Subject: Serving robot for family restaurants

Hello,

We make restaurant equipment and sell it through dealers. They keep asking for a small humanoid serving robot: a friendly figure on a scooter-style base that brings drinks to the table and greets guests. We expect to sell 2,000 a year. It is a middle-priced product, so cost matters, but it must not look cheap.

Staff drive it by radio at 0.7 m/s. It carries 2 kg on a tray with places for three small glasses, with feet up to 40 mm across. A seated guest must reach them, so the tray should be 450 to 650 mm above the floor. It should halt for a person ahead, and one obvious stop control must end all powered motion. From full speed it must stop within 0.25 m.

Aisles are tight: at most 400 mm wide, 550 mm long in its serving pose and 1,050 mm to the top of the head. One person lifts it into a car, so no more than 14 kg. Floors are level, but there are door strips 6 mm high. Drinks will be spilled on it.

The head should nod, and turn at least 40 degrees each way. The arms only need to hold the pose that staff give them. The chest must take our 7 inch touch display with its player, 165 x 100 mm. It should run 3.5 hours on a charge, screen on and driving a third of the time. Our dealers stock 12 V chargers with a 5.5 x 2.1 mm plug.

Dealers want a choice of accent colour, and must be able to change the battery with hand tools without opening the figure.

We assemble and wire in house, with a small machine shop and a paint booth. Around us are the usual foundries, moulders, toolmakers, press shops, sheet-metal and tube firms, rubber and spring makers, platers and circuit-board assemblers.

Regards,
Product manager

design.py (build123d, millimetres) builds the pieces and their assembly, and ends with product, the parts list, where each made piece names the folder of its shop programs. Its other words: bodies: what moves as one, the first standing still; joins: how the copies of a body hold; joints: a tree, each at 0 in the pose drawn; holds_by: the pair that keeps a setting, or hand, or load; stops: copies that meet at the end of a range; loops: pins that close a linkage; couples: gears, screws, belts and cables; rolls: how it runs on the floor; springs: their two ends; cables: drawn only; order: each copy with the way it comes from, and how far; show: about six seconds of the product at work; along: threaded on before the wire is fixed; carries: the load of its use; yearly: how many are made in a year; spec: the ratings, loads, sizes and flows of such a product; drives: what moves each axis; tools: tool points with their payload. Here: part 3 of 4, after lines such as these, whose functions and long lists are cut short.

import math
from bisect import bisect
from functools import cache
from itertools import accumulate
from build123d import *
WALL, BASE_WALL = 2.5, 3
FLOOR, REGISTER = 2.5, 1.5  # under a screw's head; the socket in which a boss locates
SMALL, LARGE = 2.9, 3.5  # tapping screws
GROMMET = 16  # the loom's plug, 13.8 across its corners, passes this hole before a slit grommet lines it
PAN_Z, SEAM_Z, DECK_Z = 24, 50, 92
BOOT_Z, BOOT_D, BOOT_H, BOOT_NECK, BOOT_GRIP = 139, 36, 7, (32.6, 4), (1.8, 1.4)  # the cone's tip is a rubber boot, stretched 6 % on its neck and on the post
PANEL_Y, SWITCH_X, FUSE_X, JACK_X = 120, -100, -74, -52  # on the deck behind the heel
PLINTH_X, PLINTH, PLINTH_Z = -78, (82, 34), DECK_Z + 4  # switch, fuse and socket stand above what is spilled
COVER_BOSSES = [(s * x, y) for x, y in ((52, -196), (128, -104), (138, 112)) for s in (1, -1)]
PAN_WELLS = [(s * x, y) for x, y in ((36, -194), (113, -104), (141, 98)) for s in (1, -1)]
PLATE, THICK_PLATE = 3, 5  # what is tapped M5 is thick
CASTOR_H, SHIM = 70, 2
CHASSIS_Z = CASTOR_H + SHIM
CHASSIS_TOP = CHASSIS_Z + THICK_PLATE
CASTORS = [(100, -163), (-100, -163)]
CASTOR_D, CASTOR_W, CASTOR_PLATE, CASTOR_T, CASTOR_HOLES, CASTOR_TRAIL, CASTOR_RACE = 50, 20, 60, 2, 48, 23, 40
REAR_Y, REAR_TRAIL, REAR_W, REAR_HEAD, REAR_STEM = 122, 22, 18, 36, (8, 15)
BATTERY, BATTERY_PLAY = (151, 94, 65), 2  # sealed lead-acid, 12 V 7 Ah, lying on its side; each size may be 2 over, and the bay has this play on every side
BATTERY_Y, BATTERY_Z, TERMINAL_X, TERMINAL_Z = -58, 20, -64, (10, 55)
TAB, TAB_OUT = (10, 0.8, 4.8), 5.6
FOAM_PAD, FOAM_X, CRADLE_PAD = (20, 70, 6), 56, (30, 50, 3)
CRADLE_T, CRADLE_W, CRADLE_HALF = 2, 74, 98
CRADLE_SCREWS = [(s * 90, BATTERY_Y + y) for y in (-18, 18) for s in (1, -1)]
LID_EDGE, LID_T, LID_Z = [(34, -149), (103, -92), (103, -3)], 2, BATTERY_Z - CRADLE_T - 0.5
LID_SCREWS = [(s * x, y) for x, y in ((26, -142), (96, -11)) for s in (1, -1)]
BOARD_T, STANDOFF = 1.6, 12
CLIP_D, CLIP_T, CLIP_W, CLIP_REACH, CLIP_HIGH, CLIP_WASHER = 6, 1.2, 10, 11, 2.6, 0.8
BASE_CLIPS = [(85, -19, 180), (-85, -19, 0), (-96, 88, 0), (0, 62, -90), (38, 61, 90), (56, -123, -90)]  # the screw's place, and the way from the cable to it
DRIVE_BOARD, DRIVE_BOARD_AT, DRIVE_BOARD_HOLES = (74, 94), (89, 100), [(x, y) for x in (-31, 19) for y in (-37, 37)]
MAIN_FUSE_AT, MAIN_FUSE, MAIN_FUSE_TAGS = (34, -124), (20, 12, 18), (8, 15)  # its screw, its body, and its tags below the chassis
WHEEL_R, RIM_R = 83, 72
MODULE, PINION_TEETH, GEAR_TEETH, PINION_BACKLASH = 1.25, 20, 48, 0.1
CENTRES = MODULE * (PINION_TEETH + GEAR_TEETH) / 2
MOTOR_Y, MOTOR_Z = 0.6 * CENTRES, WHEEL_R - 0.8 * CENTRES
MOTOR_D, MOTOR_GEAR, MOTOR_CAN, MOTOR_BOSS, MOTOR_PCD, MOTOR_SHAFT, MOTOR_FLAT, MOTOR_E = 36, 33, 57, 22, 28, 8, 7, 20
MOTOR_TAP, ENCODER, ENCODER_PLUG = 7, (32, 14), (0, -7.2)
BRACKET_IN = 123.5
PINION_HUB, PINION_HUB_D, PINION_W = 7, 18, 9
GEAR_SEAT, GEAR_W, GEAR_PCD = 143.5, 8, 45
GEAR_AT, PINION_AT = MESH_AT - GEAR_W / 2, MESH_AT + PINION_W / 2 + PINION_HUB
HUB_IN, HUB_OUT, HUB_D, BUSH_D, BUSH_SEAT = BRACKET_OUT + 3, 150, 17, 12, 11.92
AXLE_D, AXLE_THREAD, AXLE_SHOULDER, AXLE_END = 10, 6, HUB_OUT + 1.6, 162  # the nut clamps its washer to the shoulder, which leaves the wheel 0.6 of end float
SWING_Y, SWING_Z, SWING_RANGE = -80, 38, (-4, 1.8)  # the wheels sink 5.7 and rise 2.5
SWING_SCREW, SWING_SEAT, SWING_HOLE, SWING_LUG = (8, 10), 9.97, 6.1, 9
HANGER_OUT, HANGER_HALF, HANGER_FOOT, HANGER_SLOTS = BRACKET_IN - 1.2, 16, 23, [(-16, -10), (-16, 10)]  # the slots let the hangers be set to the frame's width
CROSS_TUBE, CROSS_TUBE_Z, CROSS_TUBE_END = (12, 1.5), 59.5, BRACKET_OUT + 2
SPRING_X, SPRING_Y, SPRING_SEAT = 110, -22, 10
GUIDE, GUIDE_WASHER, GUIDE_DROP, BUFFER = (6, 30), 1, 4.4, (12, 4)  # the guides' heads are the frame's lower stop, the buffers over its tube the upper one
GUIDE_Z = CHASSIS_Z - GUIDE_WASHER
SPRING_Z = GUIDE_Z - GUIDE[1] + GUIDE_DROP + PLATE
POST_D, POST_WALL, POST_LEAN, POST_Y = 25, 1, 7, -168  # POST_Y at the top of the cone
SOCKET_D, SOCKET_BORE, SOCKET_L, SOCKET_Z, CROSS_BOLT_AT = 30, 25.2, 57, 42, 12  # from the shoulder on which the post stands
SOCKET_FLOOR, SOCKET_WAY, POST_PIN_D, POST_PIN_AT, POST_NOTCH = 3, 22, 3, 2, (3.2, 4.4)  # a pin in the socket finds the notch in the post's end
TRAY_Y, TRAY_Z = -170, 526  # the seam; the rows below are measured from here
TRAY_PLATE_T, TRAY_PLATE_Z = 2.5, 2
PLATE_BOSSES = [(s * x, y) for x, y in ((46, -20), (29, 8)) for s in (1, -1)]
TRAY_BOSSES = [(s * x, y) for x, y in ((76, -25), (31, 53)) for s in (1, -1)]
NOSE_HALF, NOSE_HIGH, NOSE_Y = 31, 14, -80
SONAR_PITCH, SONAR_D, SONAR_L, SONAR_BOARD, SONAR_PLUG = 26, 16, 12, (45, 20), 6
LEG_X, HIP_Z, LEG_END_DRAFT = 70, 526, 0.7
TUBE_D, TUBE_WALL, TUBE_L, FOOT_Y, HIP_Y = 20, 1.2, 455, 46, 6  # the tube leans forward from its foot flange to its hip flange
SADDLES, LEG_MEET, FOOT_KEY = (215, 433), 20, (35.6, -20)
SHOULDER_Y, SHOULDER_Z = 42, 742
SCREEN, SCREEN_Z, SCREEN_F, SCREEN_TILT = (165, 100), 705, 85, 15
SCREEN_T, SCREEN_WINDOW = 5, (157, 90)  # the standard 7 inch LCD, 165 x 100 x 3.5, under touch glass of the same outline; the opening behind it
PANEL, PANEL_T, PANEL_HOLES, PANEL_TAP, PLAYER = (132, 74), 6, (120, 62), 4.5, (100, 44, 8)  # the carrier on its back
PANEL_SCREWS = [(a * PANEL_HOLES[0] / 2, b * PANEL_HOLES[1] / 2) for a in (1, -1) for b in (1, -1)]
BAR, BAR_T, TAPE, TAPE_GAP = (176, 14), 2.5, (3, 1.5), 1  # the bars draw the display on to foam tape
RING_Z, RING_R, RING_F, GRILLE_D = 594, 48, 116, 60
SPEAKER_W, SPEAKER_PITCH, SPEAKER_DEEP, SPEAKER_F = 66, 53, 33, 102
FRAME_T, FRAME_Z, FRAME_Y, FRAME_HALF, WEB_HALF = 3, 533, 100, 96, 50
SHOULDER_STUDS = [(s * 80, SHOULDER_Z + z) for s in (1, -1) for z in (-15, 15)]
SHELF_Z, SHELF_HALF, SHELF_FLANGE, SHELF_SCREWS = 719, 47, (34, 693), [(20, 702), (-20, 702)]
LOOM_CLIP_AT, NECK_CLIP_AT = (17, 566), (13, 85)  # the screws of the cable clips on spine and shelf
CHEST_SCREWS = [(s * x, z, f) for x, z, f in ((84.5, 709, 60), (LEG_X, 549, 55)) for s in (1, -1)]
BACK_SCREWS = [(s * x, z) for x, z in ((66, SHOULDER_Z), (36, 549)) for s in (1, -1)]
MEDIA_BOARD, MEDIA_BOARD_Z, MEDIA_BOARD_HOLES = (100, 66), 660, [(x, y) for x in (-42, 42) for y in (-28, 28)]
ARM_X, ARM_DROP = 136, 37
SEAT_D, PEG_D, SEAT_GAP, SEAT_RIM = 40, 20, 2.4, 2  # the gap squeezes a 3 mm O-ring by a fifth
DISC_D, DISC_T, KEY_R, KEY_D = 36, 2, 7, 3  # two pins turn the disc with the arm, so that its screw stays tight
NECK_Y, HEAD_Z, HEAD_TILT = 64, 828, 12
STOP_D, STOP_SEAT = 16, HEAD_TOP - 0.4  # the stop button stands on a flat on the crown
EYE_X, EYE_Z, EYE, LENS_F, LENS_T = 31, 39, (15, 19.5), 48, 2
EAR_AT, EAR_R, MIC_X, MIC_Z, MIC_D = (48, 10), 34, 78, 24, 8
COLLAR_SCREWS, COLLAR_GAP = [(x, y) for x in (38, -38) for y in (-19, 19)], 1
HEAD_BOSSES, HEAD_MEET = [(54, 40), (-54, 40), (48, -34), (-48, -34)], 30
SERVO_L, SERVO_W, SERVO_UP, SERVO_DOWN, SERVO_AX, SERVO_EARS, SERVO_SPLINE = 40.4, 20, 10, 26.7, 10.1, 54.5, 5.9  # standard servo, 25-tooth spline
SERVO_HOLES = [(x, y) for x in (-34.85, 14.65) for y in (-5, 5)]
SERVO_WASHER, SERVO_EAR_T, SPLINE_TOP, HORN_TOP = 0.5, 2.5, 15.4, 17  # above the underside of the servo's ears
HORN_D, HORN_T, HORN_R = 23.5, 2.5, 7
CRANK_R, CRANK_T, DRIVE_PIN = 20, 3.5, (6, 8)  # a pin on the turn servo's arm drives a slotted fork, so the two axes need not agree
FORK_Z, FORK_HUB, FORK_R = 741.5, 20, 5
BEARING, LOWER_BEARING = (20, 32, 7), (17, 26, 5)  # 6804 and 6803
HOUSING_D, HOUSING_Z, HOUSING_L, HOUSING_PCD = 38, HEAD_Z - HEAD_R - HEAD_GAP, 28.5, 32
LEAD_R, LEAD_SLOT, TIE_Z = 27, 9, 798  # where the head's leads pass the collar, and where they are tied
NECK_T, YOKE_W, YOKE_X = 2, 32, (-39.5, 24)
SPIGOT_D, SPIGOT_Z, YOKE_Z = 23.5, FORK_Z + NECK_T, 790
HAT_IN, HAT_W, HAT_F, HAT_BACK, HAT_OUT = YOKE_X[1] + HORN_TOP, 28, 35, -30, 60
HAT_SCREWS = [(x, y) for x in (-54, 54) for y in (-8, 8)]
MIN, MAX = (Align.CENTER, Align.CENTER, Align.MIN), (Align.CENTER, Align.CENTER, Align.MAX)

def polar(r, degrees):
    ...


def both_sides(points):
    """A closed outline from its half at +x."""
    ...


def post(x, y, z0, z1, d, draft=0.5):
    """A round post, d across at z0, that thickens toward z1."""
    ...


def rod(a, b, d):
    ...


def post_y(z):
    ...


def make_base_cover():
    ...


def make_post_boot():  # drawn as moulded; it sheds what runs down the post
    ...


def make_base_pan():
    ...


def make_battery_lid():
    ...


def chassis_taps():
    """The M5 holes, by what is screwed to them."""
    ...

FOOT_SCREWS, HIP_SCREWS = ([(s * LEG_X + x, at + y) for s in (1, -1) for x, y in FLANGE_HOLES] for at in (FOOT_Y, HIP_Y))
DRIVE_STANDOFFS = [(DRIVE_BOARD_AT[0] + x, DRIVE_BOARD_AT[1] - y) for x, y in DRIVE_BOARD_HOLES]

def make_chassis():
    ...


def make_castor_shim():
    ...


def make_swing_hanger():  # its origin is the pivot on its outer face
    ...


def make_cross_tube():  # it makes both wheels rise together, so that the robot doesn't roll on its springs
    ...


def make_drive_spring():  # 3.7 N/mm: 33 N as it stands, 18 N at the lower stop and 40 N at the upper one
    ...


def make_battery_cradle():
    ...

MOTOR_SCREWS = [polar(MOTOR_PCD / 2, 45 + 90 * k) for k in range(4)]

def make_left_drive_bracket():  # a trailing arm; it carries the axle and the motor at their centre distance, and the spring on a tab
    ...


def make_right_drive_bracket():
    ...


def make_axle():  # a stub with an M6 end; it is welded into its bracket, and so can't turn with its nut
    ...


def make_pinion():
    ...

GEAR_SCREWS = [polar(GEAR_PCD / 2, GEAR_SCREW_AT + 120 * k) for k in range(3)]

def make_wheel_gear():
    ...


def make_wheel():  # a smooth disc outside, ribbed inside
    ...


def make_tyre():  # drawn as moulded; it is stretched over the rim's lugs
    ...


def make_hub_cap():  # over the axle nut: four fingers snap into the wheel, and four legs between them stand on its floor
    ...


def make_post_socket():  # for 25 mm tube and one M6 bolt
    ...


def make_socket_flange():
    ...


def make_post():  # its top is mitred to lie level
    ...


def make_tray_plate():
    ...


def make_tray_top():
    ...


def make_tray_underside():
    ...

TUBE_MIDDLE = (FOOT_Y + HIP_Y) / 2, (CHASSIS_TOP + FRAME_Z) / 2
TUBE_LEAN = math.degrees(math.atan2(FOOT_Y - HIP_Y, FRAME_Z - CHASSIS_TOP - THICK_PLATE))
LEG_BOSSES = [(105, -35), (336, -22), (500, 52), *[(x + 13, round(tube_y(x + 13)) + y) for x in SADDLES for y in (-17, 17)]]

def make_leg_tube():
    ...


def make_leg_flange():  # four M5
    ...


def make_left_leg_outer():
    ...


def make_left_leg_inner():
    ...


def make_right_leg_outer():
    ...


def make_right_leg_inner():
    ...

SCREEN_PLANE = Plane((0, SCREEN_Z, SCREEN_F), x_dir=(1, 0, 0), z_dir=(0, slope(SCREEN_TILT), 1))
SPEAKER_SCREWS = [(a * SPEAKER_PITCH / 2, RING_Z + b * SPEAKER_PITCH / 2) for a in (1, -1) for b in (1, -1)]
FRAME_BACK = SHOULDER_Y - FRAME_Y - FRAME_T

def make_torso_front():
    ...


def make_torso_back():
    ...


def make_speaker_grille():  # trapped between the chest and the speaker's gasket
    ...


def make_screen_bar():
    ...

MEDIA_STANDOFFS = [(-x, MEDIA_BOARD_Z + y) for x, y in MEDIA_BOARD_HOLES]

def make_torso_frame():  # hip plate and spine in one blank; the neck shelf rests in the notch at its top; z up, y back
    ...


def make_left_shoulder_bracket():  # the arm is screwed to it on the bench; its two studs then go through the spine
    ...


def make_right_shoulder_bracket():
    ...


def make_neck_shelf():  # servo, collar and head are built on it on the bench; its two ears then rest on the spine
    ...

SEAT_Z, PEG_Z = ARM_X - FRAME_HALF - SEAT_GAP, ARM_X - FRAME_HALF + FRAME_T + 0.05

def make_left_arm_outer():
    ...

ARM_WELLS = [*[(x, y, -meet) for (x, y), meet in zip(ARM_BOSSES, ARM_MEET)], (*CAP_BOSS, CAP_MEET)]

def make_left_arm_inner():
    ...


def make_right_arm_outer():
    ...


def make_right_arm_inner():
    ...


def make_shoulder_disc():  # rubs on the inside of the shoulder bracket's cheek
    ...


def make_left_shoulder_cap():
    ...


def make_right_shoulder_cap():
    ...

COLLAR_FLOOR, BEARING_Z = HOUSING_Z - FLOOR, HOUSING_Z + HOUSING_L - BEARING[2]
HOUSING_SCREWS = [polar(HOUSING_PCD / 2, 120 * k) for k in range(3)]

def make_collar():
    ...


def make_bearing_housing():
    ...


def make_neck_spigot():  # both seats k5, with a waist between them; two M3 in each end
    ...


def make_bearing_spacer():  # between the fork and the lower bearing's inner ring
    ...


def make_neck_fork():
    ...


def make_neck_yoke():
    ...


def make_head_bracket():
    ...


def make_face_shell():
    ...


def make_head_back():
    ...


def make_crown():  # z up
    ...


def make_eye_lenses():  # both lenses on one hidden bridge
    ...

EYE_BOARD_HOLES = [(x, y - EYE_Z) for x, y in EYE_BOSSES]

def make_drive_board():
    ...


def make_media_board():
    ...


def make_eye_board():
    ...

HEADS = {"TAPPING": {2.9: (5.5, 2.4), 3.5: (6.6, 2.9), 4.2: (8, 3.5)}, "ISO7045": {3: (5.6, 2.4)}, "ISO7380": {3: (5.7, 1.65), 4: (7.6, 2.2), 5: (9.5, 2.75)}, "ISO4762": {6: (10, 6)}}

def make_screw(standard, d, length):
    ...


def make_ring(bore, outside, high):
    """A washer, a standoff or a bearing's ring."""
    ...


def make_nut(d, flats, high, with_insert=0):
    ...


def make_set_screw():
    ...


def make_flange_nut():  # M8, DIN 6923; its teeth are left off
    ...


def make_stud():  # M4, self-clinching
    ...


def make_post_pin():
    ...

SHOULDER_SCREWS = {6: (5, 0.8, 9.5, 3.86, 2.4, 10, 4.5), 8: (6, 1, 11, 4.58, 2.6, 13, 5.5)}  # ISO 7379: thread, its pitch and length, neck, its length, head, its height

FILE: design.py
def make_shoulder_screw(d, length):  # the thread lies below z = 0, the shoulder above
    size, _, long, neck, neck_long, head, high = SHOULDER_SCREWS[d]
    with BuildPart() as screw:
        with BuildSketch(Plane.XZ):
            Polygon((0, -long), (size / 2, -long), (size / 2, -neck_long), (neck / 2, -neck_long), (neck / 2, 0), (d / 2, 0), (d / 2, length), (head / 2, length), (head / 2, length + high), (0, length + high), align=None)
        revolve(axis=Axis.Z)
        with BuildSketch(Plane.XY.offset(length + high)):
            RegularPolygon(d / 4, 6, major_radius=False)
        extrude(amount=-0.4 * d, mode=Mode.SUBTRACT)
    return screw.part


def make_swing_buffer():
    with BuildPart() as buffer:
        Cone(BUFFER[0] / 2 - 0.95, BUFFER[0] / 2, BUFFER[1], align=MAX)
    return buffer.part


def make_clinch_nut():
    with BuildPart() as nut:
        Cylinder(3.95, 2, align=MIN)
        Cylinder(2.7, 0.9, align=MAX)
        Cylinder(2, 6, mode=Mode.SUBTRACT)
    return nut.part


def make_pivot_screw():  # the thread lies below z = 0, the shoulder above
    with BuildPart() as screw:
        with BuildSketch(Plane.XZ):
            Polygon((0, -7), (1.5, -7), (1.5, -1.5), (1.1, -1.5), (1.1, 0), (1.98, 0), (1.98, 6), (3.5, 6), (3.5, 9), (0, 9), align=None)
        revolve(axis=Axis.Z)
        with BuildSketch(Plane.XY.offset(9)):
            RegularPolygon(1, 6, major_radius=False)
        extrude(amount=-2, mode=Mode.SUBTRACT)
    return screw.part


def make_bush(bore, outside, length, flange, thick):
    with BuildPart() as bush:
        Cylinder(outside / 2, length - thick, align=MAX)
        chamfer(bush.edges().group_by(Axis.Z)[0], 0.3)
        Cylinder(flange / 2, thick, align=MIN)
        Cylinder(bore / 2 + 0.01, 2 * length, mode=Mode.SUBTRACT)
    return bush.part


def make_grommet(sheet):
    with BuildPart() as grommet:
        with BuildSketch(Plane.XZ):  # the lower lip is pushed through the hole
            r = GROMMET / 2
            Polygon((r - 2, 2), (r + 1, 2), (r + 2, 1), (r + 2, 0), (r, 0), (r, -sheet), (r + 0.6, -sheet), (r - 0.5, -sheet - 2), (r - 2, -sheet - 2), align=None)
        revolve(axis=Axis.Z, revolution_arc=358)  # slit, to go round the loom
    return grommet.part


def make_cable_clip():  # the cable runs along y above x = 0, and the screw is at +x
    r, bend, upper = (CLIP_D + CLIP_T) / 2, 1 + CLIP_T / 2, CLIP_HIGH - CLIP_T / 2  # to the middle of the band
    axis, end = r + CLIP_T / 2, CLIP_REACH + CLIP_W / 2
    fall = math.degrees(math.asin((axis - upper - bend) / (r + bend)))
    x = polar(r + bend, fall)[0]
    with BuildPart() as clip:
        with BuildLine(Plane.XZ) as path:
            Line((end, CLIP_T / 2), (0, CLIP_T / 2))
            CenterArc((0, axis), r, -90, -270 - fall)
            CenterArc((x, upper + bend), bend, 180 - fall, 90 + fall)
            Line((x, upper), (end, upper))
        with BuildSketch(Plane((end, 0, CLIP_T / 2), x_dir=(0, 1, 0), z_dir=(-1, 0, 0))):
            Rectangle(CLIP_W, CLIP_T)
        sweep(path=path.line)
        with Locations((CLIP_REACH, 0)):
            Cylinder(2.2, 10, mode=Mode.SUBTRACT)
        fillet(clip.edges().filter_by(Axis.Z).group_by(Axis.X)[-1], 0.4 * CLIP_W)
    return clip.part


def make_cable_tie():  # round the yoke's cheek and the leads that lie against it at +x
    half = YOKE_W / 2
    with BuildPart() as tie:
        with BuildSketch():
            inside = Polygon((-NECK_T, -half), (0, -half), (3.4, -4), (3.4, 4), (0, half), (-NECK_T, half), align=None, mode=Mode.PRIVATE)
            offset(inside, amount=1)
            add(inside, mode=Mode.SUBTRACT)
        extrude(amount=1.25, both=True)
        with Locations((-NECK_T - 2.3, 0)):
            Box(3.6, 5, 4.7)
    return tie.part


def make_screen_tape():  # drawn unsqueezed
    wide, thick = TAPE
    with BuildPart() as tape:
        with BuildSketch():
            Rectangle(SCREEN[0] - 1, SCREEN[1] - 1)
            Rectangle(SCREEN[0] - 1 - 2 * wide, SCREEN[1] - 1 - 2 * wide, mode=Mode.SUBTRACT)
        extrude(amount=-thick)
    return tape.part


def make_o_ring():
    with BuildPart() as ring:
        Torus(PEG_D / 2 + 1.5, 1.5)
    return ring.part


def make_gearbox():
    with BuildPart() as box:
        Cylinder(MOTOR_D / 2, MOTOR_GEAR, align=MAX)
        chamfer(box.edges().filter_by(GeomType.CIRCLE), 0.4)
        Cylinder(MOTOR_BOSS / 2, 2.5, align=MIN)
        add([post(x, y, 0, -MOTOR_TAP, 3, 0) for x, y in MOTOR_SCREWS] + [post(0, 0, 3, -MOTOR_TAP, MOTOR_SHAFT + 0.2, 0)], mode=Mode.SUBTRACT)
    return box.part


def make_motor_can():
    with BuildPart() as motor:
        with Locations((0, 0, -MOTOR_GEAR)):
            Cylinder(MOTOR_D / 2 - 0.1, MOTOR_CAN, align=MAX)
        fillet(motor.edges().group_by(Axis.Z)[0], 1)
        with Locations((0, 0, -MOTOR_GEAR - MOTOR_CAN)):
            Cylinder(ENCODER[0] / 2, ENCODER[1], align=MAX)
            with Locations((*ENCODER_PLUG, -ENCODER[1])):  # six poles: the motor, and the encoder's supply and two channels
                Box(15, 5, 4.5, align=MAX)
    return motor.part


def make_motor_shaft():
    with BuildPart() as shaft:
        add(post(0, 0, -MOTOR_TAP, MOTOR_E, MOTOR_SHAFT, 0))
        chamfer(shaft.edges().group_by(Axis.Z)[-1], 0.4)
        with Locations((MOTOR_FLAT, 0, MOTOR_E)):
            Box(MOTOR_SHAFT, MOTOR_SHAFT, 15, align=MAX, mode=Mode.SUBTRACT)
    return shaft.part


CASTOR_AXLE = -CASTOR_TRAIL, 0, CASTOR_D / 2 - CASTOR_H


def make_castor_plate():
    with BuildPart() as plate:
        with BuildSketch():
            RectangleRounded(CASTOR_PLATE, CASTOR_PLATE, 5)
            with GridLocations(CASTOR_HOLES, CASTOR_HOLES, 2, 2):
                Circle(3.1, mode=Mode.SUBTRACT)
        extrude(amount=-CASTOR_T)
        with BuildSketch(Plane.XZ):  # upper race and king pin
            Polygon((0, -2), (14.4, -2), (18.4, -5.6), (4, -5.6), (4, -12.2), (5.8, -12.2), (3.6, -14), (0, -14), align=None)
        revolve(axis=Axis.Z)
    return plate.part


def make_castor_fork():
    x, _, z = CASTOR_AXLE
    with BuildPart() as fork:
        with BuildSketch(Plane.YZ):
            with Locations((0, -10 - CASTOR_H)):
                RectangleRounded(29, 2 * CASTOR_H, 5)
                RectangleRounded(25, 2 * CASTOR_H - 4, 3, mode=Mode.SUBTRACT)
        extrude(amount=CASTOR_D, both=True)
        with BuildSketch(Plane.XZ) as cheek:
            Polygon((CASTOR_RACE / 2, -10), (-CASTOR_RACE / 2, -10), (x - 9, z - 8), (x + 3, z - 8), (CASTOR_RACE / 2, -18), align=None)
            fillet(cheek.vertices().group_by(Axis.Y)[0], 5)
        extrude(amount=CASTOR_D, both=True, mode=Mode.INTERSECT)
        with Locations((0, 0, -10)):
            Cone(CASTOR_RACE / 2, 18.4, 4, align=MIN)
            Cylinder(4.1, 10, mode=Mode.SUBTRACT)
        add([rod((x, -19, z), (x, 19, z), 6), rod((x, 14.5, z), (x, 18.4, z), 10), rod((x, -14.5, z), (x, -18.4, z), 10)])
    return fork.part


def make_castor_wheel():
    with BuildPart() as wheel:
        with Locations(Location(CASTOR_AXLE, (90, 0, 0))):
            Cylinder(CASTOR_D / 2, CASTOR_W)
            fillet(wheel.edges().filter_by(GeomType.CIRCLE), 3.2)
            Cylinder(7.4, 24.6)
            Cylinder(3.1, 30, mode=Mode.SUBTRACT)
    return wheel.part

REAR_AXLE = REAR_TRAIL, 0, CASTOR_D / 2 - CASTOR_H


def make_rear_castor_head():
    with BuildPart() as head:
        Cylinder(REAR_HEAD / 2, 4, align=MAX)
        fillet(head.edges().sort_by(Axis.Z)[-1], 2)
        add([post(0, 0, 0, -8.4, 12, 0), post(0, 0, -6.4, -8.4, 17, 0), post(0, 0, 0, REAR_STEM[1], REAR_STEM[0], 0)])  # king pin, its riveted end, and stem
        chamfer(head.edges().sort_by(Axis.Z)[-1], 1)
    return head.part


def make_rear_castor_fork():
    x, _, z = REAR_AXLE
    top, half, inside = -4.2, 0.35 * REAR_HEAD, REAR_W / 2 + 2
    with BuildPart() as fork:
        with BuildSketch(Plane.XY.offset(top)):
            Circle(REAR_HEAD / 2)
            Rectangle(2 * half, 2 * (inside + CASTOR_T))
            Circle(6.1, mode=Mode.SUBTRACT)
        extrude(amount=-CASTOR_T)
        for s in (1, -1):
            with BuildSketch(Plane.XZ.offset(-s * inside)) as cheek:
                Polygon((half, top), (-half, top), (-half, top - CASTOR_T), (x - 2, z - 8), (x + 9, z - 8), align=None)
                fillet(cheek.vertices().group_by(Axis.Y)[0], 4)
            extrude(amount=CASTOR_T, dir=(0, s, 0))
            add(rod((x, s * inside, z), (x, s * (inside + 4.4), z), 10))
        add(rod((x, -inside, z), (x, inside, z), 6))
    return fork.part


def make_rear_castor_wheel():
    with BuildPart() as wheel:
        with Locations(Location(REAR_AXLE, (90, 0, 0))):
            Cylinder(CASTOR_D / 2, REAR_W)
            fillet(wheel.edges().filter_by(GeomType.CIRCLE), 3.6)
            Cylinder(18.5, REAR_W, mode=Mode.SUBTRACT)
            Cylinder(18.5, REAR_W / 2)
            Cylinder(6.9, REAR_W + 3.6)
            Cylinder(3.1, 30, mode=Mode.SUBTRACT)
    return wheel.part


def make_battery():  # its terminals stand on the face toward -y
    with BuildPart() as battery:
        Box(*BATTERY, align=MIN)
        fillet(battery.edges(), 2)
        with Locations(*[(TERMINAL_X, -BATTERY[1] / 2, z) for z in TERMINAL_Z]):
            Box(TAB[1], 2 * TAB_OUT + TAB[1], TAB[2])
            with Locations((TAB[0] / 2, -TAB_OUT)):
                Box(*TAB)
    return battery.part


def make_terminal_boot():  # it slides on with the lead's push-on, and covers the tab down to the battery's lid
    long, thick, wide = TAB
    with BuildPart() as boot:
        with BuildSketch():
            Polygon((-4, -3), (long + 10, -3), (long + 10, 3), (long, TAB_OUT), (-4, TAB_OUT), align=None)
        extrude(amount=wide / 2 + 1.6, both=True)
        with BuildSketch():
            Polygon((-4, -thick / 2), (long, -thick / 2), (long, thick / 2), (thick / 2, thick / 2), (thick / 2, TAB_OUT), (-4, TAB_OUT), align=None)
        extrude(amount=wide / 2 - 0.1, both=True, mode=Mode.SUBTRACT)
        add(rod((long, 0, 0), (long + 10, 0, 0), 2.6), mode=Mode.SUBTRACT)
    return boot.part


def make_foam_pad(size):
    with BuildPart() as pad:
        Box(*size, align=MIN)
    return pad.part


def make_switch_body():
    with BuildPart() as switch:
        Cylinder(11.5, 2, align=MIN)
        fillet(switch.edges().group_by(Axis.Z)[-1], 1)
        Cylinder(9.85, 14, align=MAX)
        with BuildSketch(Plane.XZ):  # sprung wings
            Polygon(*both_sides([(9.6, -13), (10.75, -2.9), (10, -2), (9, -2)]), align=None)
        extrude(amount=1.5, both=True)
        Sphere(8.5, mode=Mode.SUBTRACT)
        with Locations((0, -3.5, -14), (0, 3.5, -14)):
            Box(4.8, 0.8, 8, align=MAX)
    return switch.part


def make_switch_rocker():
    with BuildPart() as rocker:
        Sphere(8.3)
        with BuildSketch(Plane.YZ):
            with Locations(Location((0, 0), 10)):
                Polygon((-9, -4.15), (9, -4.15), (9, 3.4), (0, 1.8), (-9, 3.4), align=None)
        extrude(amount=9, both=True, mode=Mode.INTERSECT)
    return rocker.part


def make_switch_cap():  # it is stretched over the switch's bezel, and the rocker is pressed through it
    with BuildPart() as cap:
        for r, high, mode in ((12.2, 6.4, Mode.ADD), (11.15, 5.6, Mode.SUBTRACT)):
            with BuildPart(mode=mode) as dome:
                Cylinder(r, high, align=MIN)
                fillet(dome.edges().group_by(Axis.Z)[-1], high - 3)
    return cap.part


def make_fuse_holder():
    with BuildPart() as holder:
        with BuildSketch(Plane.XZ):
            Polygon((0, 10), (5.5, 10), (6, 2), (7.3, 2), (7.3, 0), (6, 0), (6, -12), (4.8, -12), (4.8, -26), (0, -26), align=None)
        revolve(axis=Axis.Z)
        with Locations((0, -3.5, -25), (0, 3, -25)):
            Box(2.8, 0.5, 7, align=MAX)
    return holder.part


def make_main_fuse():  # it hangs by its lug; the fuse comes out downward, under the cap
    long, wide, high = MAIN_FUSE
    with BuildPart() as holder:
        with BuildSketch():
            SlotCenterToCenter(4, wide)
            with Locations((-long / 2, 0)):
                Rectangle(long, wide)
            Circle(2.2, mode=Mode.SUBTRACT)
        extrude(amount=3)
        with Locations((-long / 2 - 8, 0)):
            Box(long, wide, high, align=MIN)
            Box(long - 4, wide - 3, high + 6, align=MIN)
        with Locations(*[(-long - 8, 0, z) for z in MAIN_FUSE_TAGS]):
            Box(12, 4.8, 0.8)
    return holder.part


def make_jack_cap():
    with BuildPart() as cap:
        add([post(0, 0, 2, 4, 13.8, 0), post(0, 0, -1, 2, 6.3, 0)])
        fillet(cap.edges().group_by(Axis.Z)[-1], 1)
        add(post(0, 0, -1, 2, 4, 0), mode=Mode.SUBTRACT)
    return cap.part


def make_jack():
    with BuildPart() as jack:
        Cylinder(6, 14, align=MAX)
        Box(12, 11, 28, mode=Mode.INTERSECT)
        Cylinder(6.9, 2, align=MIN)
        add(post(0, 0, 2, -8, 6.3, 0), mode=Mode.SUBTRACT)
        add(post(0, 0, -8, 1, 2, 0))
        with Locations(*[(0, y, -14) for y in (-4, 0, 4)]):
            Box(2.2, 0.4, 4.5, align=MAX)
    return jack.part


def make_stop_body():
    with BuildPart() as stop:
        Cylinder(10, 5, align=MIN)
        fillet(stop.edges().group_by(Axis.Z)[-1], 1.2)
        Cylinder(STOP_D / 2, 9.5, align=MAX)
        add(post(0, 0, 5, 0, 13.4, 0), mode=Mode.SUBTRACT)
    return stop.part


def make_stop_head():
    with BuildPart() as head:
        add(post(0, 0, 13, 27, 30, 0))
        fillet(head.edges().group_by(Axis.Z)[-1], 7)
        fillet(head.edges().group_by(Axis.Z)[0], 1.5)
        add(post(0, 0, 4, 13, 13.1, 0))
    return head.part


def make_stop_nut():
    with BuildPart() as nut:
        with Locations((0, 0, -4)):
            Cylinder(10, 4)
            with PolarLocations(10, 12):
                Cylinder(1, 4, mode=Mode.SUBTRACT)
            Cylinder(STOP_D / 2, 4, mode=Mode.SUBTRACT)
    return nut.part


def make_stop_contacts():
    with BuildPart() as contacts:
        with Locations((0, 0, -9.5)):
            Box(20, 20, 6, align=MAX)
            Box(17.3, 17.8, 18.5, align=MAX)
        with Locations((0, 0, -28)):
            with GridLocations(8.8, 13.3, 2, 2):
                Box(2.8, 0.5, 6, align=MAX)
    return contacts.part


def make_sonar():  # the cans look along z
    with BuildPart() as sonar:
        Box(*SONAR_BOARD, BOARD_T, align=MAX)
        add([post(x, 0, 0, SONAR_L, SONAR_D, 0) for x in (-SONAR_PITCH / 2, SONAR_PITCH / 2)])
        add([post(x, 0, SONAR_L - 1, SONAR_L, SONAR_D - 3, 0) for x in (-SONAR_PITCH / 2, SONAR_PITCH / 2)], mode=Mode.SUBTRACT)
        with Locations((0, SONAR_PLUG, -BOARD_T)):
            Box(10, 4, 5, align=MAX)
    return sonar.part


def make_sonar_mesh():
    with BuildPart() as mesh:
        add(post(0, 0, SONAR_L - 1, SONAR_L - 0.3, SONAR_D - 3, 0))
    return mesh.part


def make_display():  # the glass's front lies on z = 0
    back = -SCREEN_T - PANEL_T
    with BuildPart() as display:
        with BuildSketch():
            RectangleRounded(*SCREEN, 1.5)
        extrude(amount=-SCREEN_T)
        Box(*PANEL, -back, align=MAX)
        with Locations((0, 0, back)):
            Box(*PLAYER, align=MAX)
        add([post(x, y, back, back + PANEL_TAP, 3, 0) for x, y in PANEL_SCREWS], mode=Mode.SUBTRACT)
    return display.part


def make_speaker():
    r, corner = SPEAKER_W / 2, SPEAKER_PITCH / math.sqrt(2)
    with BuildPart() as speaker:
        with BuildSketch():
            Circle(r)
            for turn in (45, 135):
                SlotCenterToCenter(2 * corner, 7.2, rotation=turn)
            with GridLocations(SPEAKER_PITCH, SPEAKER_PITCH, 2, 2):
                Circle(1.8, mode=Mode.SUBTRACT)
        extrude(amount=0.8)
        with BuildSketch(Plane.XZ):  # card ring, basket and magnet
            Polygon((0, 2), (r - 0.5, 2), (r - 0.5, 0), (r - 3.1, 0), (r - 7.5, -19), (21.5, -19), (21.5, -22), (22.5, -22), (22.5, -30), (21.5, -30), (21.5, -SPEAKER_DEEP), (0, -SPEAKER_DEEP), align=None)
        revolve(axis=Axis.Z)
        with BuildSketch(Plane.XZ):  # cone and dust cap
            Polygon((0, 3), (r - 3.5, 3), (r - 3.5, 1.2), (r - 9, 1.2), (9.6, -15), (0, -12), align=None)
        revolve(axis=Axis.Z, mode=Mode.SUBTRACT)
        with Locations((-3, -25, -20), (3, -25, -20)):
            Box(2.4, 8, 0.5, align=MAX)
    return speaker.part


def make_microphone():
    with BuildPart() as microphone:
        Cylinder(MIC_D / 2, 5, align=MAX)
        chamfer(microphone.edges().group_by(Axis.Z)[-1], 0.4)
    return microphone.part


def make_servo_case():
    with BuildPart() as case:
        with Locations((SERVO_AX - SERVO_L / 2, 0, -SERVO_DOWN)):
            Box(SERVO_L, SERVO_W, SERVO_UP + SERVO_DOWN, align=MIN)
        fillet(case.edges().filter_by(Axis.Z), 1)
        with BuildSketch():
            with Locations((SERVO_AX - SERVO_L / 2, 0)):
                RectangleRounded(SERVO_EARS, SERVO_W, 1.6)
            with Locations(*SERVO_HOLES):
                Circle(2.2, mode=Mode.SUBTRACT)
        extrude(amount=SERVO_EAR_T)
        with Locations((0, 0, SERVO_UP)):
            Cylinder(6.5, 1.6, align=MIN)
        add(post(0, 0, SERVO_UP - 0.4, SERVO_UP + 2, SERVO_SPLINE + 0.4, 0), mode=Mode.SUBTRACT)
    return case.part


def spline(grow):
    with BuildPart() as shaft:
        with BuildSketch(Plane.XY.offset(SERVO_UP + 2)):
            Polygon(*[polar(SERVO_SPLINE / 2 + grow - 0.3 * (k % 2), 7.2 * k) for k in range(50)], align=None)
        extrude(amount=SPLINE_TOP - SERVO_UP - 2)
    return shaft.part


def make_servo_output():
    with BuildPart() as output:
        add([post(0, 0, SERVO_UP - 0.4, SERVO_UP + 2, SERVO_SPLINE, 0), spline(0)])
        add(post(0, 0, SPLINE_TOP, SPLINE_TOP - 4.8, 3, 0), mode=Mode.SUBTRACT)
    return output.part


def horn_hub():
    with BuildPart() as hub:
        add(post(0, 0, SERVO_UP + 2.2, HORN_TOP, 8.2, 0))
        add([spline(0.02), post(0, 0, SERVO_UP, HORN_TOP, 3.2, 0)], mode=Mode.SUBTRACT)
    return hub.part


def make_nod_horn():
    with BuildPart() as horn:
        with BuildSketch(Plane.XY.offset(HORN_TOP)):
            Circle(HORN_D / 2)
            Circle(4, mode=Mode.SUBTRACT)
            with PolarLocations(HORN_R, 4):
                Circle(1.5, mode=Mode.SUBTRACT)
        extrude(amount=-HORN_T)
        add(horn_hub())
    return horn.part


def make_turn_horn():
    with BuildPart() as horn:
        with BuildSketch(Plane.XY.offset(HORN_TOP)):
            Circle(6)
            with Locations((-CRANK_R / 2, 0)):
                SlotCenterToCenter(CRANK_R, 8)
            Circle(4, mode=Mode.SUBTRACT)
            with Locations((-CRANK_R, 0)):
                Circle(1.5, mode=Mode.SUBTRACT)
        extrude(amount=-CRANK_T)
        add(horn_hub())
    return horn.part


# ---------------------------------------------------------------- Where the pieces stand

UP, DOWN, FORE, AFT = (0, 0, 1), (0, 0, -1), (0, -1, 0), (0, 1, 0)
SIDES = {"Left": 1, "Right": -1}


def frame(origin, x, z):
    return Plane(origin, x_dir=x, z_dir=z).location


def facing(point, way):
    """The place of a screw or ring whose top looks that way."""
    return Plane(point, z_dir=way).location


WHEEL = {s: frame((0, 0, WHEEL_R), (0, MOTOR_Y, MOTOR_Z - WHEEL_R), (s, 0, 0)) for s in (1, -1)}
MOTOR = {s: frame((s * BRACKET_IN, MOTOR_Y, MOTOR_Z), AFT, (s, 0, 0)) for s in (1, -1)}
SHAFT = {s: WHEEL[s] * Pos(CENTRES, 0, BRACKET_IN) * Rot(0, 0, 180 / PINION_TEETH) for s in (1, -1)}
PINION = {s: SHAFT[s] * Pos(0, 0, PINION_AT - BRACKET_IN) * Rot(180, 0, 0) for s in (1, -1)}
CASTOR = [Pos(x, y, CASTOR_H) * Rot(0, 0, -90) for x, y in CASTORS]
REAR_CASTOR = Pos(0, REAR_Y, CASTOR_H) * Rot(0, 0, 90)
HANGER = {s: frame((s * HANGER_OUT, SWING_Y, SWING_Z), (s, 0, 0), UP) for s in (1, -1)}
TERMINAL = [Pos(TERMINAL_X, BATTERY_Y - BATTERY[1] / 2 - TAB_OUT, BATTERY_Z + z) for z in TERMINAL_Z]
MAIN_FUSE_HOLDER = frame((*MAIN_FUSE_AT, CHASSIS_Z), (1, 0, 0), DOWN)
BASE_CLIP = [frame((x, y, CHASSIS_Z), polar(1, way), DOWN) for x, y, way in BASE_CLIPS]
SPINE_CLIP = [frame((LOOM_CLIP_AT[0], FRAME_Y, LOOM_CLIP_AT[1]), (-1, 0, 0), FORE), frame((*NECK_CLIP_AT, SHELF_Z), (-1, 0, 0), UP)]
POST = Pos(0, post_y(SOCKET_Z), SOCKET_Z) * Rot(POST_LEAN, 0, 0)
TRAY_AT = Pos(0, TRAY_Y, TRAY_Z)
SONAR = TRAY_AT * frame((0, NOSE_Y + 0.5 + SONAR_L, 0), (1, 0, 0), FORE)
TUBE = {s: Pos(s * LEG_X, *TUBE_MIDDLE) * Rot(TUBE_LEAN, 0, 0) * Pos(0, 0, -TUBE_L / 2) for s in (1, -1)}
LEG = {s: frame((s * LEG_X, 0, 0), UP, (-1, 0, 0)) for s in (1, -1)}
TORSO = frame((0, SHOULDER_Y, 0), (1, 0, 0), FORE)
DISPLAY = TORSO * SCREEN_PLANE.location
PANEL_BACK = DISPLAY * Pos(0, 0, -SCREEN_T - PANEL_T - BAR_T)
SPEAKER = TORSO * Pos(0, RING_Z, SPEAKER_F - 0.8)
ARM_AT = {s: frame((s * ARM_X, SHOULDER_Y, SHOULDER_Z), (0, *polar(-1, ARM_DROP)), (-1, 0, 0)) for s in (1, -1)}
NECK = Pos(0, NECK_Y, 0)
TURN_SERVO = NECK * Pos(0, 0, SHELF_Z)
NOD_SERVO = frame((YOKE_X[1], NECK_Y, HEAD_Z), DOWN, (1, 0, 0))
HEAD = Pos(0, NECK_Y, HEAD_Z) * Rot(90 - HEAD_TILT, 0, 0)
NOD_HORN = HEAD * frame((YOKE_X[1], 0, 0), (0, -1, 0), (1, 0, 0))
STOP = HEAD * frame((0, STOP_SEAT, 0), (-1, 0, 0), (0, 1, 0))
DRIVE_PCB = Pos(*DRIVE_BOARD_AT, CHASSIS_TOP - STANDOFF) * Rot(180, 0, 0)
MEDIA_PCB = frame((0, FRAME_Y + STANDOFF, MEDIA_BOARD_Z), (-1, 0, 0), AFT)
EYE_PCB = HEAD * Pos(0, EYE_Z, LENS_F - LENS_T - BOARD_T)
SWITCH, FUSE, JACK = (Pos(x, PANEL_Y, PLINTH_Z) for x in (SWITCH_X, FUSE_X, JACK_X))
CROSS_BOLT_SEAT = math.sqrt((POST_D / 2 - POST_WALL) ** 2 - (HEADS["ISO4762"][6][0] / 2) ** 2)  # where its head meets the post's bore


if __name__ == "__main__":
    small, large, large_long = (make_screw("TAPPING", *size) for size in ((SMALL, 9.5), (LARGE, 13), (LARGE, 16)))
    m3, m3_medium, m3_short = (make_screw("ISO7045", 3, length) for length in (8, 6, 5))
    m3_button, m3_long, m4, m4_medium, m4_long, m5, m5_long = (make_screw("ISO7380", *size) for size in ((3, 8), (3, 12), (4, 8), (4, 10), (4, 12), (5, 8), (5, 10)))
    m3_nut, m4_nut, servo_washer, clip_washer = make_nut(3, 5.5, 2.4, 4), make_nut(4, 7, 3.2, 5), make_ring(3.2, 7, SERVO_WASHER), make_ring(4.3, 9, CLIP_WASHER)
    cable_clip, sonar_mesh = make_cable_clip(), make_sonar_mesh()
    castor_plate, castor_fork, castor_wheel, castor_shim = make_castor_plate(), make_castor_fork(), make_castor_wheel(), make_castor_shim()
    gearbox, motor_can, motor_shaft, pinion, set_screw = make_gearbox(), make_motor_can(), make_motor_shaft(), make_pinion(), make_set_screw()
    wheel, wheel_gear, tyre, hub_cap, wheel_bush = make_wheel(), make_wheel_gear(), make_tyre(), make_hub_cap(), make_bush(AXLE_D, BUSH_D, 10, 18, 1)
    axle, axle_washer, m6_nut, stud, terminal_boot = make_axle(), make_ring(6.4, 18, 1.6), make_nut(6, 10, 5.2, 7), make_stud(), make_terminal_boot()
    swing_hanger, swing_screw, swing_bush, swing_buffer = make_swing_hanger(), make_shoulder_screw(*SWING_SCREW), make_bush(SWING_SCREW[0] + 0.04, 10, 7.5, 15, 1), make_swing_buffer()
    drive_spring, spring_guide, guide_washer = make_drive_spring(), make_shoulder_screw(*GUIDE), make_ring(5.3, 15, GUIDE_WASHER)
    leg_tube, leg_flange, screen_bar, microphone = make_leg_tube(), make_leg_flange(), make_screen_bar(), make_microphone()
    foam_pad, cradle_pad = make_foam_pad(FOAM_PAD), make_foam_pad(CRADLE_PAD)
    standoff, clinch_nut, panel_nut = make_ring(3, 4.2, STANDOFF), make_clinch_nut(), make_nut(12, 14, 4.3)
    o_ring, shoulder_disc, shoulder_screw = make_o_ring(), make_shoulder_disc(), make_screw("TAPPING", 4.2, 16)
    servo_case, servo_output = make_servo_case(), make_servo_output()
    taps, sides = chassis_taps(), (1, -1)
    assembly = Compound(children=[
        Location() * make_chassis(),  # Chassis-1
        *[facing((x, y, CHASSIS_TOP), DOWN) * standoff for x, y in DRIVE_STANDOFFS],  # Base standoff
        facing((LEG_X, FOOT_Y, CHASSIS_Z), DOWN) * make_grommet(THICK_PLATE),  # Chassis grommet-1
        *[at * castor_shim for at in CASTOR],  # Castor shim
        *[at * castor_plate for at in CASTOR],  # Castor plate
        *[at * castor_fork for at in CASTOR],  # Castor fork
        *[at * castor_wheel for at in CASTOR],  # Castor wheel
        *[facing((x, y, CASTOR_H - CASTOR_T), DOWN) * m5_long for x, y in taps["castors"]],  # Front castor screw
        REAR_CASTOR * make_rear_castor_head(),  # Rear castor head-1
        REAR_CASTOR * make_rear_castor_fork(),  # Rear castor fork-1
        REAR_CASTOR * make_rear_castor_wheel(),  # Rear castor wheel-1
        REAR_CASTOR * make_ring(8.4, 24, SHIM),  # Rear castor washer-1
        Pos(0, REAR_Y, CHASSIS_TOP) * make_flange_nut(),  # Rear castor nut-1
        MAIN_FUSE_HOLDER * make_main_fuse(),  # Main fuse holder-1
        MAIN_FUSE_HOLDER * Pos(0, 0, 3) * m4,  # Main fuse screw-1
        *[at * Pos(-CLIP_REACH, 0, 0) * cable_clip for at in BASE_CLIP + SPINE_CLIP],  # Cable clip
        *[at * Pos(0, 0, CLIP_HIGH) * clip_washer for at in BASE_CLIP + SPINE_CLIP],  # Clip washer
        *[at * Pos(0, 0, CLIP_HIGH + CLIP_WASHER) * m4 for at in BASE_CLIP],  # Base clip screw
        POST * make_post_socket(),  # Post socket-1
        POST * facing((0, SOCKET_D / 2, POST_PIN_AT), AFT) * make_post_pin(),  # Post pin-1
        Pos(0, post_y(CHASSIS_TOP + PLATE / 2), CHASSIS_TOP) * make_socket_flange(),  # Socket flange-1
        *[Pos(x, y, CHASSIS_TOP + PLATE) * m5 for x, y in taps["socket"]],  # Socket screw
        Location() * make_left_drive_bracket(),  # Left drive bracket-1
        Location() * make_right_drive_bracket(),  # Right drive bracket-1
        facing((-CROSS_TUBE_END, 0, CROSS_TUBE_Z), (1, 0, 0)) * make_cross_tube(),  # Cross tube-1
        *[HANGER[s] * swing_hanger for s in sides],  # Swing hanger
        *[facing((x, y, CHASSIS_Z - PLATE), DOWN) * m5 for x, y in taps["hangers"]],  # Hanger screw
        *[facing((s * BRACKET_IN, SWING_Y, SWING_Z), (-s, 0, 0)) * swing_bush for s in sides],  # Swing bush
        *[HANGER[s] * facing((0, 0, 0), (1, 0, 0)) * swing_screw for s in sides],  # Swing screw
        *[HANGER[s] * facing((-PLATE, 0, 0), (-1, 0, 0)) * m6_nut for s in sides],  # Swing nut
        *[Pos(s * SPRING_X, 0, CHASSIS_Z) * swing_buffer for s in sides],  # Swing buffer
        *[Pos(s * SPRING_X, SPRING_Y, SPRING_Z) * drive_spring for s in sides],  # Drive spring
        *[facing((s * SPRING_X, SPRING_Y, GUIDE_Z), DOWN) * spring_guide for s in sides],  # Spring guide
        *[Pos(s * SPRING_X, SPRING_Y, GUIDE_Z) * guide_washer for s in sides],  # Guide washer
        *[MOTOR[s] * gearbox for s in sides],  # Gearbox
        *[MOTOR[s] * motor_can for s in sides],  # Motor
        *[SHAFT[s] * motor_shaft for s in sides],  # Motor shaft
        *[MOTOR[s] * Pos(x, y, PLATE) * m3_button for s in sides for x, y in MOTOR_SCREWS],  # Motor screw
        *[PINION[s] * pinion for s in sides],  # Pinion
        *[PINION[s] * facing((MOTOR_FLAT - MOTOR_SHAFT / 2 + 5, 0, PINION_HUB / 2), (1, 0, 0)) * set_screw for s in sides],  # Set screw
        *[WHEEL[s] * axle for s in sides],  # Axle
        *[WHEEL[s] * wheel for s in sides],  # Wheel
        *[WHEEL[s] * tyre for s in sides],  # Tyre
        *[WHEEL[s] * wheel_gear for s in sides],  # Wheel gear
        *[WHEEL[s] * facing((x, y, GEAR_SEAT - FLOOR), DOWN) * small for s in sides for x, y in GEAR_SCREWS],  # Gear screw
        *[WHEEL[s] * facing((0, 0, z), way) * wheel_bush for s in sides for z, way in ((HUB_IN, DOWN), (HUB_OUT, UP))],  # Wheel bush
        *[WHEEL[s] * Pos(0, 0, AXLE_SHOULDER) * axle_washer for s in sides],  # Axle washer
        *[WHEEL[s] * Pos(0, 0, AXLE_SHOULDER + 1.6) * m6_nut for s in sides],  # Axle nut
        *[WHEEL[s] * hub_cap for s in sides],  # Hub cap
        Location() * make_base_cover(),  # Base cover-1
        *[facing((x, y, CHASSIS_Z), DOWN) * large_long for x, y in COVER_BOSSES],  # Cover screw
        SWITCH * make_switch_body(),  # Main switch-1
        SWITCH * make_switch_rocker(),  # Switch rocker-1
        SWITCH * make_switch_cap(),  # Switch cap-1
        Pos(0, POST_Y, BOOT_Z) * make_post_boot(),  # Post boot-1
        FUSE * make_fuse_holder(),  # Fuse holder-1
        FUSE * facing((0, 0, -BASE_WALL), DOWN) * panel_nut,  # Fuse holder nut-1
        JACK * make_jack(),  # Charging socket-1
        JACK * facing((0, 0, -BASE_WALL), DOWN) * panel_nut,  # Charging socket nut-1
        JACK * make_jack_cap(),  # Charging socket cap-1
        DRIVE_PCB * make_drive_board(),  # Drive board-1
        *[DRIVE_PCB * Pos(x, y, BOARD_T) * m3 for x, y in DRIVE_BOARD_HOLES],  # Drive board screw
        Location() * make_base_pan(),  # Base pan-1
        *[facing((x, y, CHASSIS_Z - FLOOR), DOWN) * m4 for x, y in PAN_WELLS],  # Pan screw
        Pos(0, BATTERY_Y, BATTERY_Z) * make_battery(),  # Battery-1
        *[Pos(s * FOAM_X, BATTERY_Y, BATTERY_Z + BATTERY[2]) * foam_pad for s in sides],  # Foam pad
        Location() * make_battery_cradle(),  # Battery cradle-1
        *[frame((s * (BATTERY[0] / 2 + BATTERY_PLAY), BATTERY_Y, SEAM_Z), UP, (-s, 0, 0)) * cradle_pad for s in sides],  # Cradle pad
        *[facing((x, y, CHASSIS_Z - CRADLE_T), DOWN) * m4 for x, y in CRADLE_SCREWS],  # Cradle screw
        *[at * terminal_boot for at in TERMINAL],  # Terminal boot
        Location() * make_battery_lid(),  # Battery lid-1
        *[facing((x, y, PAN_Z - LID_T), DOWN) * small for x, y in LID_SCREWS],  # Lid screw
        POST * make_post(),  # Post-1
        POST * facing((0, CROSS_BOLT_SEAT, CROSS_BOLT_AT), FORE) * make_screw("ISO4762", 6, 12),  # Cross bolt-1
        POST * frame((0, SOCKET_D / 2, CROSS_BOLT_AT), (1, 0, 0), AFT) * make_nut(6, 11, 5),  # Cross bolt nut-1
        TRAY_AT * make_tray_plate(),  # Tray plate-1
        TRAY_AT * make_tray_top(),  # Tray top-1
        TRAY_AT * make_tray_underside(),  # Tray underside-1
        SONAR * make_sonar(),  # Range sensor-1
        *[SONAR * Pos(s * SONAR_PITCH / 2, 0, 0) * sonar_mesh for s in sides],  # Range sensor mesh
        *[TRAY_AT * facing((x, y, TRAY_PLATE_Z - TRAY_PLATE_T), DOWN) * small for x, y in PLATE_BOSSES],  # Tray plate screw
        *[TRAY_AT * facing((x, y, -FLOOR), DOWN) * small for x, y in TRAY_BOSSES],  # Tray screw
        *[TUBE[s] * leg_tube for s in sides],  # Leg tube
        *[Pos(s * LEG_X, y, z) * leg_flange for s in sides for y, z in ((FOOT_Y, CHASSIS_TOP), (HIP_Y, FRAME_Z - THICK_PLATE))],  # Leg flange
        *[facing((x, y, CHASSIS_Z), DOWN) * m5_long for x, y in FOOT_SCREWS],  # Foot screw
        *[Pos(x, y, FRAME_Z + FRAME_T) * m5 for x, y in HIP_SCREWS],  # Hip screw
        LEG[1] * make_left_leg_outer(),  # Left leg outer-1
        LEG[1] * make_left_leg_inner(),  # Left leg inner-1
        LEG[-1] * make_right_leg_outer(),  # Right leg outer-1
        LEG[-1] * make_right_leg_inner(),  # Right leg inner-1
        *[LEG[s] * facing((x, y, s * (FLOOR - LEG_MEET)), (0, 0, s)) * large for s in sides for x, y in LEG_BOSSES],  # Leg screw
        Location() * make_torso_frame(),  # Torso frame-1
        Location() * make_left_shoulder_bracket(),  # Left shoulder bracket-1
        Location() * make_right_shoulder_bracket(),  # Right shoulder bracket-1
        *[facing((x, FRAME_Y - FRAME_T, z), AFT) * stud for x, z in SHOULDER_STUDS],  # Shoulder stud
        *[facing((x, FRAME_Y + FRAME_T, z), AFT) * m4_nut for x, z in SHOULDER_STUDS],  # Shoulder nut
        Location() * make_neck_shelf(),  # Neck shelf-1
        *[facing((x, FRAME_Y + FRAME_T, z), AFT) * m4_medium for x, z in SHELF_SCREWS],  # Shelf screw
        *[facing((x, y, z), FORE) * clinch_nut for y, spots in ((FRAME_Y, BACK_SCREWS), (FRAME_Y - FRAME_T, SHELF_SCREWS)) for x, z in spots],  # Clinch nut
        *[facing((x, FRAME_Y, z), AFT) * standoff for x, z in MEDIA_STANDOFFS],  # Spine standoff
        Pos(LEG_X, HIP_Y, FRAME_Z + FRAME_T) * make_grommet(FRAME_T),  # Frame grommet-1
        *[at * Pos(0, 0, CLIP_HIGH + CLIP_WASHER) * m4_long for at in SPINE_CLIP],  # Spine clip screw
        *[at * facing((0, 0, -FRAME_T), DOWN) * m4_nut for at in SPINE_CLIP],  # Spine clip nut
        MEDIA_PCB * make_media_board(),  # Media board-1
        *[MEDIA_PCB * Pos(x, y, BOARD_T) * m3 for x, y in MEDIA_BOARD_HOLES],  # Media board screw
        TORSO * make_torso_front(),  # Torso front-1
        *[TORSO * facing((x, y, f - FRAME_T), DOWN) * large for x, y, f in CHEST_SCREWS],  # Chest screw
        DISPLAY * make_display(),  # Display-1
        DISPLAY * Pos(0, 0, -SCREEN_T) * make_screen_tape(),  # Screen tape-1
        *[PANEL_BACK * Pos(0, s * PANEL_HOLES[1] / 2, 0) * screen_bar for s in sides],  # Screen bar
        *[PANEL_BACK * facing((x, y, 0), DOWN) * m3_medium for x, y in PANEL_SCREWS],  # Screen screw
        TORSO * Pos(0, RING_Z, 0) * make_speaker_grille(),  # Speaker grille-1
        SPEAKER * make_speaker(),  # Speaker-1
        *[SPEAKER * facing((x, y - RING_Z, 0), DOWN) * small for x, y in SPEAKER_SCREWS],  # Speaker screw
        TORSO * make_torso_back(),  # Torso back-1
        *[TORSO * facing((x, y, FRAME_BACK - FLOOR), DOWN) * m4 for x, y in BACK_SCREWS],  # Back screw
        STOP * make_stop_body(),  # Stop button-1
        STOP * make_stop_head(),  # Stop button head-1
        STOP * Pos(0, 0, 2 - WALL) * make_stop_nut(),  # Stop button nut-1
        STOP * make_stop_contacts(),  # Stop button contacts-1
        ARM_AT[1] * make_left_arm_outer(),  # Left arm outer-1
        ARM_AT[1] * make_left_arm_inner(),  # Left arm inner-1
        ARM_AT[1] * make_left_shoulder_cap(),  # Left shoulder cap-1
        ARM_AT[-1] * make_right_arm_outer(),  # Right arm outer-1

        ARM_AT[-1] * make_right_arm_inner(),  # Right arm inner-1
        ARM_AT[-1] * make_right_shoulder_cap(),  # Right shoulder cap-1
        *[ARM_AT[s] * facing((x, y, s * (z + FLOOR)), (0, 0, s)) * small for s in sides for x, y, z in ARM_WELLS],  # Arm screw
        *[ARM_AT[s] * Pos(0, 0, s * (SEAT_Z + SEAT_GAP / 2)) * o_ring for s in sides],  # Friction ring
        *[ARM_AT[s] * frame((0, 0, s * PEG_Z), (1, 0, 0), (0, 0, s)) * shoulder_disc for s in sides],  # Shoulder disc
        *[ARM_AT[s] * facing((0, 0, s * (PEG_Z + DISC_T)), (0, 0, s)) * shoulder_screw for s in sides],  # Shoulder screw
        *[at * servo_case for at in (TURN_SERVO, NOD_SERVO)],  # Servo
        *[at * servo_output for at in (TURN_SERVO, NOD_HORN)],  # Servo output
        TURN_SERVO * make_turn_horn(),  # Turn horn-1
        TURN_SERVO * Pos(-CRANK_R, 0, HORN_TOP) * make_ring(3.2, *DRIVE_PIN),  # Drive pin-1
        TURN_SERVO * Pos(-CRANK_R, 0, HORN_TOP + DRIVE_PIN[1]) * m3_long,  # Drive pin screw-1
        NOD_HORN * make_nod_horn(),  # Nod horn-1
        *[at * Pos(x, y, SERVO_EAR_T) * servo_washer for at in (TURN_SERVO, NOD_SERVO) for x, y in SERVO_HOLES],  # Servo washer
        *[at * Pos(x, y, SERVO_EAR_T + SERVO_WASHER) * m3_medium for at in (TURN_SERVO, NOD_SERVO) for x, y in SERVO_HOLES],  # Servo screw
        NECK * make_collar(),  # Collar-1
        *[NECK * facing((x, y, SHELF_Z - FRAME_T), DOWN) * large for x, y in COLLAR_SCREWS],  # Collar screw
        NECK * Pos(0, 0, HOUSING_Z) * make_bearing_housing(),  # Bearing housing-1
        *[NECK * facing((x, y, COLLAR_FLOOR), DOWN) * m3_button for x, y in HOUSING_SCREWS],  # Housing screw
        NECK * Pos(0, 0, BEARING_Z) * make_ring(24.2, *BEARING[1:]),  # Neck bearing outer-1
        NECK * Pos(0, 0, BEARING_Z) * make_ring(BEARING[0], 23.8, BEARING[2]),  # Neck bearing inner-1
        NECK * Pos(0, 0, HOUSING_Z) * make_ring(20.3, *LOWER_BEARING[1:]),  # Lower bearing outer-1
        NECK * Pos(0, 0, HOUSING_Z) * make_ring(LOWER_BEARING[0], 19.9, LOWER_BEARING[2]),  # Lower bearing inner-1
        NECK * Pos(0, 0, SPIGOT_Z) * make_neck_spigot(),  # Neck spigot-1
        NECK * Pos(0, 0, SPIGOT_Z) * make_bearing_spacer(),  # Bearing spacer-1
        NECK * Pos(0, 0, FORK_Z) * make_neck_fork(),  # Neck fork-1
        *[NECK * facing((0, s * FORK_R, FORK_Z), DOWN) * m3_button for s in sides],  # Spigot screw
        NECK * Pos(YOKE_X[1], 0, TIE_Z) * make_cable_tie(),  # Cable tie-1
        NECK * make_neck_yoke(),  # Neck yoke-1
        *[NECK * Pos(0, s * HORN_R, YOKE_Z + NECK_T) * m3_button for s in sides],  # Yoke screw
        facing((YOKE_X[0], NECK_Y, HEAD_Z), (-1, 0, 0)) * make_pivot_screw(),  # Pivot screw-1
        facing((YOKE_X[0] + NECK_T, NECK_Y, HEAD_Z), (1, 0, 0)) * m3_nut,  # Pivot nut-1
        HEAD * facing((-HAT_IN, 0, 0), (1, 0, 0)) * make_bush(4, 5.5, 4, 9.5, 0.75),  # Pivot bush-1
        HEAD * make_head_bracket(),  # Head bracket-1
        *[at * Pos(0, 0, HORN_TOP) * m3_short for at in (NOD_HORN, TURN_SERVO)],  # Spline screw
        *[NOD_HORN * Pos(s * HORN_R, 0, HORN_TOP + NECK_T) * m3_short for s in sides],  # Horn screw
        HEAD * make_face_shell(),  # Face shell-1
        *[HEAD * facing((x, y, HAT_F - NECK_T), DOWN) * small for x, y in HAT_SCREWS],  # Face screw
        HEAD * make_eye_lenses(),  # Eye lenses-1
        EYE_PCB * make_eye_board(),  # Eye board-1
        *[EYE_PCB * facing((x, y, 0), DOWN) * small for x, y in EYE_BOARD_HOLES],  # Eye screw
        HEAD * Rot(-90, 0, 0) * make_crown(),  # Crown-1
        *[HEAD * facing((s * MIC_X, MIC_Z, 0), (s, 0, 0)) * microphone for s in sides],  # Microphone
        HEAD * make_head_back(),  # Head back-1
        *[HEAD * facing((x, y, HEAD_MEET - FLOOR), DOWN) * small for x, y in HEAD_BOSSES],  # Head screw
    ])


# ---------------------------------------------------------------- The product


def n(name, first=1, last=None):
    """Copies by number."""
    return [f"{name}-{k}" for k in range(first, (last or first) + 1)]


def one(*names):
    return [f"{name}-1" for name in names]


def each(name, side, count=1):
    """The copies on one side: the left ones come first."""
    first = 1 if side > 0 else count + 1
    return n(name, first, first + count - 1)


def spot(at, *point):
    return list((at * Pos(*point)).position)


def way_of(at, *way):
    return list((at * Pos(*way)).position - at.position)


def put(copies, way=None, travel=30):
    return {"put": copies, "from": list(way), "travel": travel} if way else {"put": copies}


def group(name, *steps):
    return {"group": name, "steps": list(steps)}


def thread(d, pitch, start, end, male=False):
    return {"male": male, "d": d, "pitch": pitch, "from": list(start), "to": list(end)}


def unit(name, material, finish, grams, *threads):
    return {"bought": name, "material": material, "finish": finish, "grams": grams, **({"threads": list(threads)} if threads else {})}


def shoulder_screw_unit(d, length, grams):
    size, pitch, long, _, neck_long, *_ = SHOULDER_SCREWS[d]
    return unit(f"shoulder screw {d} x {length}, M{size}, ISO 7379, 12.9", "alloy steel 12.9", "blackened steel", grams, thread(size, pitch, (0, 0, -neck_long), (0, 0, -long), True))


def hinge(name, on, moves, at, axis, **more):
    return {"name": name, "type": "hinge", "on": on, "moves": moves, "at": list(at), "axis": list(axis), **more}


WHITE, BLUE, BLACK, SMOKED = "#f4f2ee plastic", "#0b4fb0 plastic", "#121316 plastic", "#1b1a1d plastic"
MADE = [
    ("ABS", WHITE, ["Torso front", "Torso back", "Collar", "Face shell", "Head back", "Left shoulder cap", "Right shoulder cap", "Tray top", "Tray underside"]),
    ("ABS", BLUE, [f"{side} {limb} {half}" for side in SIDES for limb in ("leg", "arm") for half in ("outer", "inner")]),
    ("ABS", BLACK, ["Base cover", "Base pan", "Battery lid", "Speaker grille"]),
    ("PP", BLACK, ["Hub cap"]),
    ("PC", SMOKED, ["Crown", "Eye lenses"]),
    ("PA6", BLACK, ["Wheel"]),
    ("acetal (POM)", WHITE, ["Wheel gear"]),
    ("rubber NR", "black rubber", ["Tyre"]),
    ("rubber EPDM", "black rubber", ["Post boot"]),
    ("mild steel S235", "zinc steel", ["Left drive bracket", "Right drive bracket", "Cross tube", "Axle", "Swing hanger", "Socket flange", "Post socket", "Leg tube", "Leg flange"]),
    ("steel DC01", "zinc steel", ["Screen bar", "Shoulder disc", "Neck yoke", "Neck fork"]),
    ("spring steel", "steel", ["Drive spring"]),
    ("steel C45", "blackened steel", ["Pinion"]),
    ("stainless steel 304", "stainless steel", ["Post", "Tray plate"]),
    ("aluminium 5052-H32", "aluminium", ["Castor shim", "Battery cradle", "Torso frame", "Left shoulder bracket", "Right shoulder bracket", "Neck shelf", "Head bracket"]),
    ("aluminium 6061-T6", "aluminium", ["Chassis", "Bearing housing", "Neck spigot", "Bearing spacer"]),
    ("FR4", "green", ["Drive board", "Media board", "Eye board"]),
]
